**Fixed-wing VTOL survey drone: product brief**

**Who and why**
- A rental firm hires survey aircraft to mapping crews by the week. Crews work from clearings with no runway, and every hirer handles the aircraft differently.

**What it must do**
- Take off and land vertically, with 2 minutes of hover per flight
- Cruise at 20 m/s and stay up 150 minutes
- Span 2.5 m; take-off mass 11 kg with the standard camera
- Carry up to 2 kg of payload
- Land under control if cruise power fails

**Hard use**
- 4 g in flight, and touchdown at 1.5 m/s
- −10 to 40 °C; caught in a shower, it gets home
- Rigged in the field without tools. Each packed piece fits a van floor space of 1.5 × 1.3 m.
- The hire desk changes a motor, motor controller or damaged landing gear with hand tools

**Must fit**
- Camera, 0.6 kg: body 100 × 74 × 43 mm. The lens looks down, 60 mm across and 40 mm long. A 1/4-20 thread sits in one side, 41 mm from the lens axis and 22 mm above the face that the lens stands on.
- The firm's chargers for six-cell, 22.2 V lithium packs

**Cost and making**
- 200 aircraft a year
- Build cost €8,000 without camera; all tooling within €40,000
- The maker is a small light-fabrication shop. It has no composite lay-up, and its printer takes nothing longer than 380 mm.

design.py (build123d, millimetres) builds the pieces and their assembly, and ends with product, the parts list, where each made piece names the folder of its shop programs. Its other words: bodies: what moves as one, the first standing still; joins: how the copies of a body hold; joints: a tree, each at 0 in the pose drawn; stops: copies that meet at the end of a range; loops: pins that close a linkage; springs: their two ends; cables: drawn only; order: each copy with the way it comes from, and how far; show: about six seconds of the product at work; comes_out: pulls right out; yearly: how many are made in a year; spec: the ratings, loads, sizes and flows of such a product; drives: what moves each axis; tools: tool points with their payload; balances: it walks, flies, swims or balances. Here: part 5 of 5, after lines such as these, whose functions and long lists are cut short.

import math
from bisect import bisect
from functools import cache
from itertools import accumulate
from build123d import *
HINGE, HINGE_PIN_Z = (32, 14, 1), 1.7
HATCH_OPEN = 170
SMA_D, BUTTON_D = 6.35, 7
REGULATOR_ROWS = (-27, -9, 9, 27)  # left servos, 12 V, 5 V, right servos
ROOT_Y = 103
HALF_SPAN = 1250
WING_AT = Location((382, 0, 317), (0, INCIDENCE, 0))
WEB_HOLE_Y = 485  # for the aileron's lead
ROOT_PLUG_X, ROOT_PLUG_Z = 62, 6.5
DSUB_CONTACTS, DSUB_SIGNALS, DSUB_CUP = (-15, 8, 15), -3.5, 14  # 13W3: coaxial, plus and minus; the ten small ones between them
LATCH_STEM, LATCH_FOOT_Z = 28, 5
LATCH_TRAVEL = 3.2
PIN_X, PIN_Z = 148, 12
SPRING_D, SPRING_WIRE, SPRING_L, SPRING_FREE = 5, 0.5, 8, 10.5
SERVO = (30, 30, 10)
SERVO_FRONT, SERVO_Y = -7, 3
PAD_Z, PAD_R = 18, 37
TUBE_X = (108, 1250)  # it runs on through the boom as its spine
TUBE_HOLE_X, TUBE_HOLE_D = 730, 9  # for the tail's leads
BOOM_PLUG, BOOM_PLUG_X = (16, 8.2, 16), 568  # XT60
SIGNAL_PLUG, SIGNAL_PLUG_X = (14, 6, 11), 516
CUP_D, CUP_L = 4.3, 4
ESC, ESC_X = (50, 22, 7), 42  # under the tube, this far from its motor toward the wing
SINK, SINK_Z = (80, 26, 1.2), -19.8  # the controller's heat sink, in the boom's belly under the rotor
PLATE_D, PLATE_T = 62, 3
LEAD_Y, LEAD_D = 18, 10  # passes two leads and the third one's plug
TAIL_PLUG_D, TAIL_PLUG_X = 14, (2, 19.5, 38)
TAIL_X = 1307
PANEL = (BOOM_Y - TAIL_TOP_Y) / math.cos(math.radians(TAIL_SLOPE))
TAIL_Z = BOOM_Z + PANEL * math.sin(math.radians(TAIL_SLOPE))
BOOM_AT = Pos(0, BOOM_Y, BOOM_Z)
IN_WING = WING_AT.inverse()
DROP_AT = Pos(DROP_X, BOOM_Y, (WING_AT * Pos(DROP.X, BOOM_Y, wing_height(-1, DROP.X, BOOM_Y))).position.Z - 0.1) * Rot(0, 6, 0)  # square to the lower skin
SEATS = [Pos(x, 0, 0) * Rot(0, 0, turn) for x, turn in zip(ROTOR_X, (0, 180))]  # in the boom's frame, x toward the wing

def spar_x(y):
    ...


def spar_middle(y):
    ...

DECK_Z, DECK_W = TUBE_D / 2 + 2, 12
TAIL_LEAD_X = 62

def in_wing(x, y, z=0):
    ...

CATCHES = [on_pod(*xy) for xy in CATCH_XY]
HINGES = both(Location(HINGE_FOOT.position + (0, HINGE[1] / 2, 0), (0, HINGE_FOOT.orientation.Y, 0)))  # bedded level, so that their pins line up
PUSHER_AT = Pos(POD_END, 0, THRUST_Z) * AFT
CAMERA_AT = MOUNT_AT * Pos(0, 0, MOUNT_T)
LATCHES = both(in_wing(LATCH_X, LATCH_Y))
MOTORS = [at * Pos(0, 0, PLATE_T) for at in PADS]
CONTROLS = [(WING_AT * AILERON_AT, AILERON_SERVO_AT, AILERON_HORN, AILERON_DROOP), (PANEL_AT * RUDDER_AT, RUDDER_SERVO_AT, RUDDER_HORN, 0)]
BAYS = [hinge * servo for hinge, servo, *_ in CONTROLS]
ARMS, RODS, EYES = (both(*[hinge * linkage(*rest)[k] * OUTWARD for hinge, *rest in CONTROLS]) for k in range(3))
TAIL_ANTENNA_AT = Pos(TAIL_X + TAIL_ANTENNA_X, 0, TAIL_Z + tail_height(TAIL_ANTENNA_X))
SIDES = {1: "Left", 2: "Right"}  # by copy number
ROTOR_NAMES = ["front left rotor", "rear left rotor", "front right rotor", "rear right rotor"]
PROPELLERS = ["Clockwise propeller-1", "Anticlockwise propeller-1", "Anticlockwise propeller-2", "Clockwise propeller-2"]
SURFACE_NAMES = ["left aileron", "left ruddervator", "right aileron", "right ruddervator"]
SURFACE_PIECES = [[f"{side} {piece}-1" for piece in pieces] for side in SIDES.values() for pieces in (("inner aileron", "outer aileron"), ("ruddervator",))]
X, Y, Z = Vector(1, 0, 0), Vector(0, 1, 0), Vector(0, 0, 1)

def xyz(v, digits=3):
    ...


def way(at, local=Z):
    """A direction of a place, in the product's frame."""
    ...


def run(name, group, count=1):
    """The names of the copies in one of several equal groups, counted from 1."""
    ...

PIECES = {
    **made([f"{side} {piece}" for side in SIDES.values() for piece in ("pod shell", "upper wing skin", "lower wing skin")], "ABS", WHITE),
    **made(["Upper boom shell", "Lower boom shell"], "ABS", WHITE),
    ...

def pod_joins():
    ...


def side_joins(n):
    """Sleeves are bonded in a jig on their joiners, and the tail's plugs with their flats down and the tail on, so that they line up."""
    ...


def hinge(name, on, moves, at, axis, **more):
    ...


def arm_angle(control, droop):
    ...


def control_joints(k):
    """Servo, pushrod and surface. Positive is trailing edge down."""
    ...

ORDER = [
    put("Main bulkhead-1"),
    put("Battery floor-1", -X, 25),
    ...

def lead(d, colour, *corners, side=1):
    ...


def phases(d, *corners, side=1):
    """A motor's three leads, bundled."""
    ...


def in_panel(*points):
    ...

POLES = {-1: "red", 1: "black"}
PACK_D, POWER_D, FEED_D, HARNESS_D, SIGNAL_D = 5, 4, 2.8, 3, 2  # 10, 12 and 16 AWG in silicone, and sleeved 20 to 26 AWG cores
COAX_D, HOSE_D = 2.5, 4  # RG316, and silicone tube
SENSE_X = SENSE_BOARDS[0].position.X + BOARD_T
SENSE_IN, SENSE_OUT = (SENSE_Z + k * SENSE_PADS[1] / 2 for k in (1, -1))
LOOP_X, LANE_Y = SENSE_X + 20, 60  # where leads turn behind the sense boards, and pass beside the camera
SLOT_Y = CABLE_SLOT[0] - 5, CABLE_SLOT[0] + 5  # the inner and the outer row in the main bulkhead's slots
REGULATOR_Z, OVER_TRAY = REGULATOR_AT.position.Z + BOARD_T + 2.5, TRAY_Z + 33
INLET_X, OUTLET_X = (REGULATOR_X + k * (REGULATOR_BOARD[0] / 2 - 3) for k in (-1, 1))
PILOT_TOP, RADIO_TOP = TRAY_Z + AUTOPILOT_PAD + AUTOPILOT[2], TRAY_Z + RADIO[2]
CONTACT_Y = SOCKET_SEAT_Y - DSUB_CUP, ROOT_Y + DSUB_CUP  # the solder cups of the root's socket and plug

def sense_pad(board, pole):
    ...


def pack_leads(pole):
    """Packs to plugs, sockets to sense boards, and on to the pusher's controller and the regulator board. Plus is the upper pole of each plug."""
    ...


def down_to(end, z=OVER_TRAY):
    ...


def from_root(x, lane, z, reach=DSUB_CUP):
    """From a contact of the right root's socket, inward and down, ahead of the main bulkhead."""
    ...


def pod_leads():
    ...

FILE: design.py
def side_leads(side):
    """From the pod through root, wing, boom and coupling; drawn for the right side. Both booms are alike, not mirrored."""
    in_boom = lambda *points: [BOOM_AT * Pos(x, side * y, z) for x, y, z in points]
    at_seat = lambda k, *points: in_boom(*[(SEATS[k] * Pos(p)).position for p in points])
    up_panel = lambda u: in_panel((TUBE_X[1] + TAIL_PLUG_X[2] - TAIL_X, PANEL, u), (TAIL_LEAD_X, PANEL, u), (TAIL_LEAD_X, PANEL - 30, u))
    power_z, signal_z, esc_z = DECK_Z + BOOM_PLUG[1] / 2, DECK_Z + SIGNAL_PLUG[1] / 2, SINK_Z + ESC[2] / 2
    plug_x, cup_x, signal_x = BOOM_PLUG_X - BOOM_PLUG[2] / 2 - CUP_L, BOOM_PLUG_X + BOOM_PLUG[2] + CUP_L, SIGNAL_PLUG_X + SIGNAL_PLUG[2]

    def to_boom(x, y, u, v):
        """From the root's plug, ahead of the joiner, to the grommet."""
        above = (IN_WING * DROP_AT * Pos(u, v, 15)).position
        return [*(in_wing(ROOT_PLUG_X + x, at, ROOT_PLUG_Z) for at in (y, 150)), *(in_wing(above.X, at, above.Z + 1.3 * v) for at in (380, above.Y)), DROP_AT * Pos(u, v, -15)]

    def to_controller(k, y):
        """Round the tube into the belly, on one side (1 or -1)."""
        return at_seat(k, *[(u, y * v, z) for u, v, z in ((155, 10, 12), (120, 15.2, 2), (95, 13.5, -8), (74, 6.5, -13.9), (ESC_X + ESC[0] / 2, 6, esc_z + 1))])

    def signal_to(k, y):
        return at_seat(k, *[(u, y * v, z) for u, v, z in ((165, 7, 14), (125, 14, 6), (100, 16, -3), (74, 9.6, -12.4), (ESC_X + ESC[0] / 2, 9.3, esc_z + 2))])

    def to_signal_plug(way_round, y):
        return in_boom((460, 12 * way_round, 20.3), (481, 12 * way_round, 21.5), (499, y, signal_z + 0.5), (SIGNAL_PLUG_X - 5, y, signal_z))

    def to_tail_plug(y, beside, in_tube):
        """From the signal socket over the XT60, beside the rear post and through the tube."""
        return in_boom((signal_x, y, signal_z), (signal_x + 6, y, signal_z), (546, y, 26), (592, y, 26), (606, beside, 23.5), (640, beside, 21.5), (TUBE_HOLE_X - 24, in_tube, 21),
                       (TUBE_HOLE_X - 5, in_tube, 21), (TUBE_HOLE_X + 7, in_tube, 0), (TUBE_X[1] + TAIL_PLUG_X[0], in_tube, 0))

    leads = []
    for (pole, colour), x in zip(POLES.items(), DSUB_CONTACTS[1:]):
        pad, z, turn = side * sense_pad(0, pole), 290.5 + 2.5 * pole, LOOP_X + 15 + 2.5 * pole
        leads += lead(POWER_D, colour, *from_root(x, SLOT_Y[0], z), (turn, SLOT_Y[0], z), (turn, pad, SENSE_OUT + 2 * side), (SENSE_X, pad, SENSE_OUT + 2 * side), side=side)
        leads += lead(POWER_D, colour, *to_boom(x, CONTACT_Y[1], 2.05 * pole, -0.15 * side),
                      *in_boom((461, 12.5 * pole, 16.5), (490, 12.5 * pole, 17.5), (533, 12 * pole, 20), (547, 3.6 * pole, power_z), (plug_x, 3.6 * pole, power_z)), side=side)
        leads += lead(FEED_D, colour, *in_boom((cup_x - 1, 3.6 * pole, power_z), (cup_x - 1, 15 * pole, power_z - 3), (530, 15.5 * pole, 13), (440, 15.5 * pole, 13), (400, 10 * pole, 12)), *to_controller(0, pole), side=side)
        leads += lead(FEED_D, colour, *in_boom((cup_x, 3.6 * pole, power_z), (cup_x + 6, 3.6 * pole, power_z), (608, 12 * pole, power_z), (640, 12 * pole, 17), (700, 10 * pole, 12)),
                      *to_controller(1, -pole), side=side)
    small = DSUB_CUP - 5
    harness = [
        [*from_root(DSUB_SIGNALS + 3, SLOT_Y[0], 283.5, small), (612, SLOT_Y[0], 283.5), *down_to((636, 11, PILOT_TOP), 283.5)],
        [*from_root(DSUB_SIGNALS - 3, SLOT_Y[0], 280, small), (535, SLOT_Y[0], 280), (600, SLOT_Y[0] + 2, 224), (650, 55, REGULATOR_Z), (OUTLET_X + 21, 55, REGULATOR_Z),
         (OUTLET_X + 21, REGULATOR_ROWS[3], REGULATOR_Z), (OUTLET_X, REGULATOR_ROWS[3], REGULATOR_Z)],
        [*to_boom(DSUB_SIGNALS + 3, ROOT_Y + small, 0, 2.7 * side), *to_signal_plug(1, 1.5)],
        to_tail_plug(-1, -11.5, 1.4),
    ]
    web = spar_x(WEB_HOLE_Y), WEB_HOLE_Y, spar_middle(WEB_HOLE_Y)
    signals = [
        [*in_boom((signal_x, 4.8, signal_z), (signal_x + 9, 4.8, signal_z), (signal_x + 9, 14, 10), (500, 14, 9), (440, 14, 9), (400, 7, 14.5)), *signal_to(0, 1)],
        [*in_boom((signal_x, 2, signal_z), (signal_x + 6, 2, signal_z), (546, 2, 25.5), (592, 2, 25.5), (606, 11.5, 24), (640, 11.5, 22), (720, 8, 15)), *signal_to(1, -1)],
        [*(in_wing(ROOT_PLUG_X + DSUB_SIGNALS - 3, y, ROOT_PLUG_Z) for y in (ROOT_Y + small, 150)), in_wing(66, 380, 10), in_wing(66, 440, 10), in_wing(web[0] - 20, web[1] - 3, web[2]),
         in_wing(web[0] + 20, web[1] + 3, web[2]), in_wing(216, 530, 7), in_wing(218, 570, 7), BAYS[0] * Pos(15, -30, 1), BAYS[0] * Pos(15, SERVO_Y, 1)],
        [*up_panel(-1.1), BAYS[1] * Pos(8, 90, 0), BAYS[1] * Pos(8, SERVO_Y + SERVO[1], 0)],
    ]
    if side < 0:  # the radio's antenna lead, from the root's coaxial contact to the signal plug's, on to the tail plug's, and up the panel
        for route in ([*to_boom(DSUB_CONTACTS[0], CONTACT_Y[1], 0, -2.7 * side), *to_signal_plug(-1, -4.3)], to_tail_plug(-4.3, -14.4, -1.5),
                      [*up_panel(1.2), *in_panel((57, 385, 0), (57, 362, 0), (49, 345, 2), (49, 265, 2), (58, 215, 0), (58, 0, 0)), (TAIL_X + 58, 40, TAIL_Z),
                       TAIL_ANTENNA_AT * Pos(0, 15, -5), TAIL_ANTENNA_AT * Pos(0, SMA_D / 2, -5)]):
            leads += lead(COAX_D, "black", *route, side=side)
    return [
        *leads, *(c for route in harness for c in lead(HARNESS_D, "dark grey", *route, side=side)), *(c for route in signals for c in lead(SIGNAL_D, "dark grey", *route, side=side)),
        *(c for k in (0, 1) for c in phases(FEED_D, *at_seat(k, (ESC_X - ESC[0] / 2, 7, esc_z + 0.5), (0, LEAD_Y + 1, -9), (0, LEAD_Y, 8), (0, LEAD_Y, PAD_Z + PLATE_T)), side=side)),
    ]


CATCH_FREE = 11 * 360
SPIN = {name: 1080 for name in ROTOR_NAMES}


def steer(roll=0, pitch=0, yaw=0):
    """The servos' angles for so many degrees of surface: to the left, nose up, to the left."""
    droops = (-roll, -pitch - yaw, roll, yaw - pitch)
    return {f"{name} servo": arm_angle(CONTROLS[k % 2], droop) for k, (name, droop) in enumerate(zip(SURFACE_NAMES, droops))}


product = {
    "name": "Fixed-wing VTOL drone",
    "yearly": 200,
    "balances": True,
    "pieces": PIECES,
    "bodies": {
        "airframe": ["Right pod shell-1"],
        **{name: [f"Lift rotor-{n}", f"Lift rotor cap-{n}", PROPELLERS[n - 1], f"Propeller washer-{n}", *run("Propeller screw", n, 2)] for n, name in enumerate(ROTOR_NAMES, 1)},
        "pusher": ["Pusher rotor-1", "Pusher propeller-1", "Spinner nut-1"],
        **dict(zip(SURFACE_NAMES, SURFACE_PIECES)),
        **{f"{name} arm": [f"Servo arm-{n}"] for n, name in enumerate(SURFACE_NAMES, 1)},
        **{f"{name} rod": [f"Pushrod-{n}", *run("Rod keeper", n, 2)] for n, name in enumerate(SURFACE_NAMES, 1)},
        **{f"{side.lower()} latch": [f"Wing latch-{n}"] for n, side in SIDES.items()},
        "rear hatch": ["Rear hatch-1", "Catch pad-2", *run("Catch pad screw", 2, 4), *run("Hinge flap", 1, 2)],
        "rear catch": ["Thumb screw-2"],
    },
    "joins": pod_joins() + side_joins(1) + side_joins(2),
    "joints": [
        *[hinge(name, "airframe", name, at, Z * hand) for name, at, hand in zip(ROTOR_NAMES, MOTORS, (-1, 1, 1, -1))],
        hinge("pusher", "airframe", "pusher", PUSHER_AT, -X),
        *[joint for k in range(4) for joint in control_joints(k)],
        *[{"name": f"{side.lower()} latch", "type": "slide", "on": "airframe", "moves": f"{side.lower()} latch", "at": xyz(LATCHES[n - 1] * Pos(0, 0, PIN_Z)), "axis": xyz(way(WING_AT), 6),
           "range": [-LATCH_TRAVEL, 0]} for n, side in SIDES.items()],
        hinge("rear hatch", "airframe", "rear hatch", HINGES[0] * Pos(0, 0, HINGE_PIN_Z), -Y, range=[0, HATCH_OPEN], after={"rear catch": CATCH_FREE}, holds_by="hand"),
        {"name": "rear catch", "type": "screw", "on": "airframe", "moves": "rear catch", "at": xyz(CATCHES[1]), "axis": xyz(way(CATCHES[1]), 6), "pitch": 0.5, "range": [0, CATCH_FREE], "comes_out": True},
    ],
    "loops": [{"between": [f"{name} rod", name], "at": xyz(at), "axis": xyz(way(at), 6)} for name, at in zip(SURFACE_NAMES, EYES)],
    "stops": [
        *[{"joint": f"{side.lower()} latch", "at": end, "between": [f"Wing latch-{n}", f"Stop pin-{n}"]} for n, side in SIDES.items() for end in (-LATCH_TRAVEL, 0)],
        {"joint": "rear hatch", "at": 0, "between": ["Catch pad-2", "Rear hatch frame-1"]},
        {"joint": "rear hatch", "at": HATCH_OPEN, "between": ["Hinge flap-1", "Hinge leaf-1"]},
    ],
    "springs": [{"copy": f"Latch spring-{n}", "from": ["airframe", xyz(LATCHES[n - 1] * Pos(0, 0, LATCH_FOOT_Z - SPRING_L))],
                 "to": [f"{side.lower()} latch", xyz(LATCHES[n - 1] * Pos(0, 0, LATCH_FOOT_Z))]} for n, side in SIDES.items()],
    "drives": [
        *[{"joint": name, "by": [f"Lift stator-{n}", f"Lift rotor-{n}"], "rated": 0.85, "peak": 1.25, "speed": 48600} for n, name in enumerate(ROTOR_NAMES, 1)],
        # 0.0212 N m/A at 33 and 57 A; the propeller takes 1.12 N m at 9000 rpm
        {"joint": "pusher", "by": ["Pusher stator-1", "Pusher rotor-1"], "rated": 0.7, "peak": 1.2, "speed": 54000},
        *[{"joint": f"{name} servo", "by": [f"Servo-{n}", f"Servo arm-{n}"], "rated": 0.5, "peak": 0.8, "speed": 400} for n, name in enumerate(SURFACE_NAMES, 1)],
    ],
    "tools": [{"on": "Camera mount-1", "at": xyz(CAMERA_AT), "payload_kg": 2}],
    # Cruise rail: 22.2 V from the cruise pack, 60 A peak, through an XT90 and in 10 AWG through the right sense board to the pusher's 80 A controller, which limits it to 57 A.
    # Lift rail: 44.4 V from the two lift packs in series, 48 to 56 A in hover and 115 A peak, through two 150 A plugs and in 10 AWG to the left sense board.
    # From there 12 AWG (24 to 28 A, 57 A peak) runs through each root's D-sub and boom's XT60, and 16 AWG to each 40 A controller. Each pack has its own fuse inside.
    # Regulator board: fed through diodes from the cruise sense board's 10 A outlet, and from the lift one's by the 15 V standby converter, which takes over if the cruise pack drops out.
    # It gives 5 V 3 A for the autopilot, its sensors and the satellite receiver; 12 V 2 A for radio and camera; and 7.4 V 4 A twice, straight to each side's two servos.
    # Each motor has three phase leads from its controller, which senses back-EMF and brakes it; there are no encoders, brakes or fans.
    # Controllers and servos take their signals from the autopilot by the sleeved harness; the servos' potentiometers are inside them.
    # Sense boards, airspeed sensor, satellite receiver, radio and camera trigger each have a lead to the autopilot; the compass in the antenna reaches it through the receiver.
    # The radio reaches the tail antenna by RG316 through the left wing and boom, over the coaxial contacts of the root, signal and tail plugs; it loses 4 dB.
    # Stop: the arming button and the radio's stop command cut all motor signals; the three pack plugs isolate the aircraft.
    "cables": pack_leads(-1) + pack_leads(1) + pod_leads() + side_leads(-1) + side_leads(1),
    "order": ORDER,
    "show": [
        {"move": steer(roll=18, yaw=22), "seconds": 0.7},
        {"move": steer(roll=-18, yaw=-22), "seconds": 0.7},
        {"move": {**SPIN, **steer()}, "seconds": 1.6, "steady": True},
        {"move": {**{name: 2 * turn for name, turn in SPIN.items()}, "pusher": 1080, **steer(pitch=15)}, "seconds": 1.6, "steady": True},
        {"move": {"pusher": 2520, **steer(roll=18, pitch=8, yaw=14)}, "seconds": 1.6, "steady": True},
    ],
    "spec": {"size": [1480, 2 * HALF_SPAN, None], "grams": 11000, "volts": 22.2, "run_hours": 2.5},
}
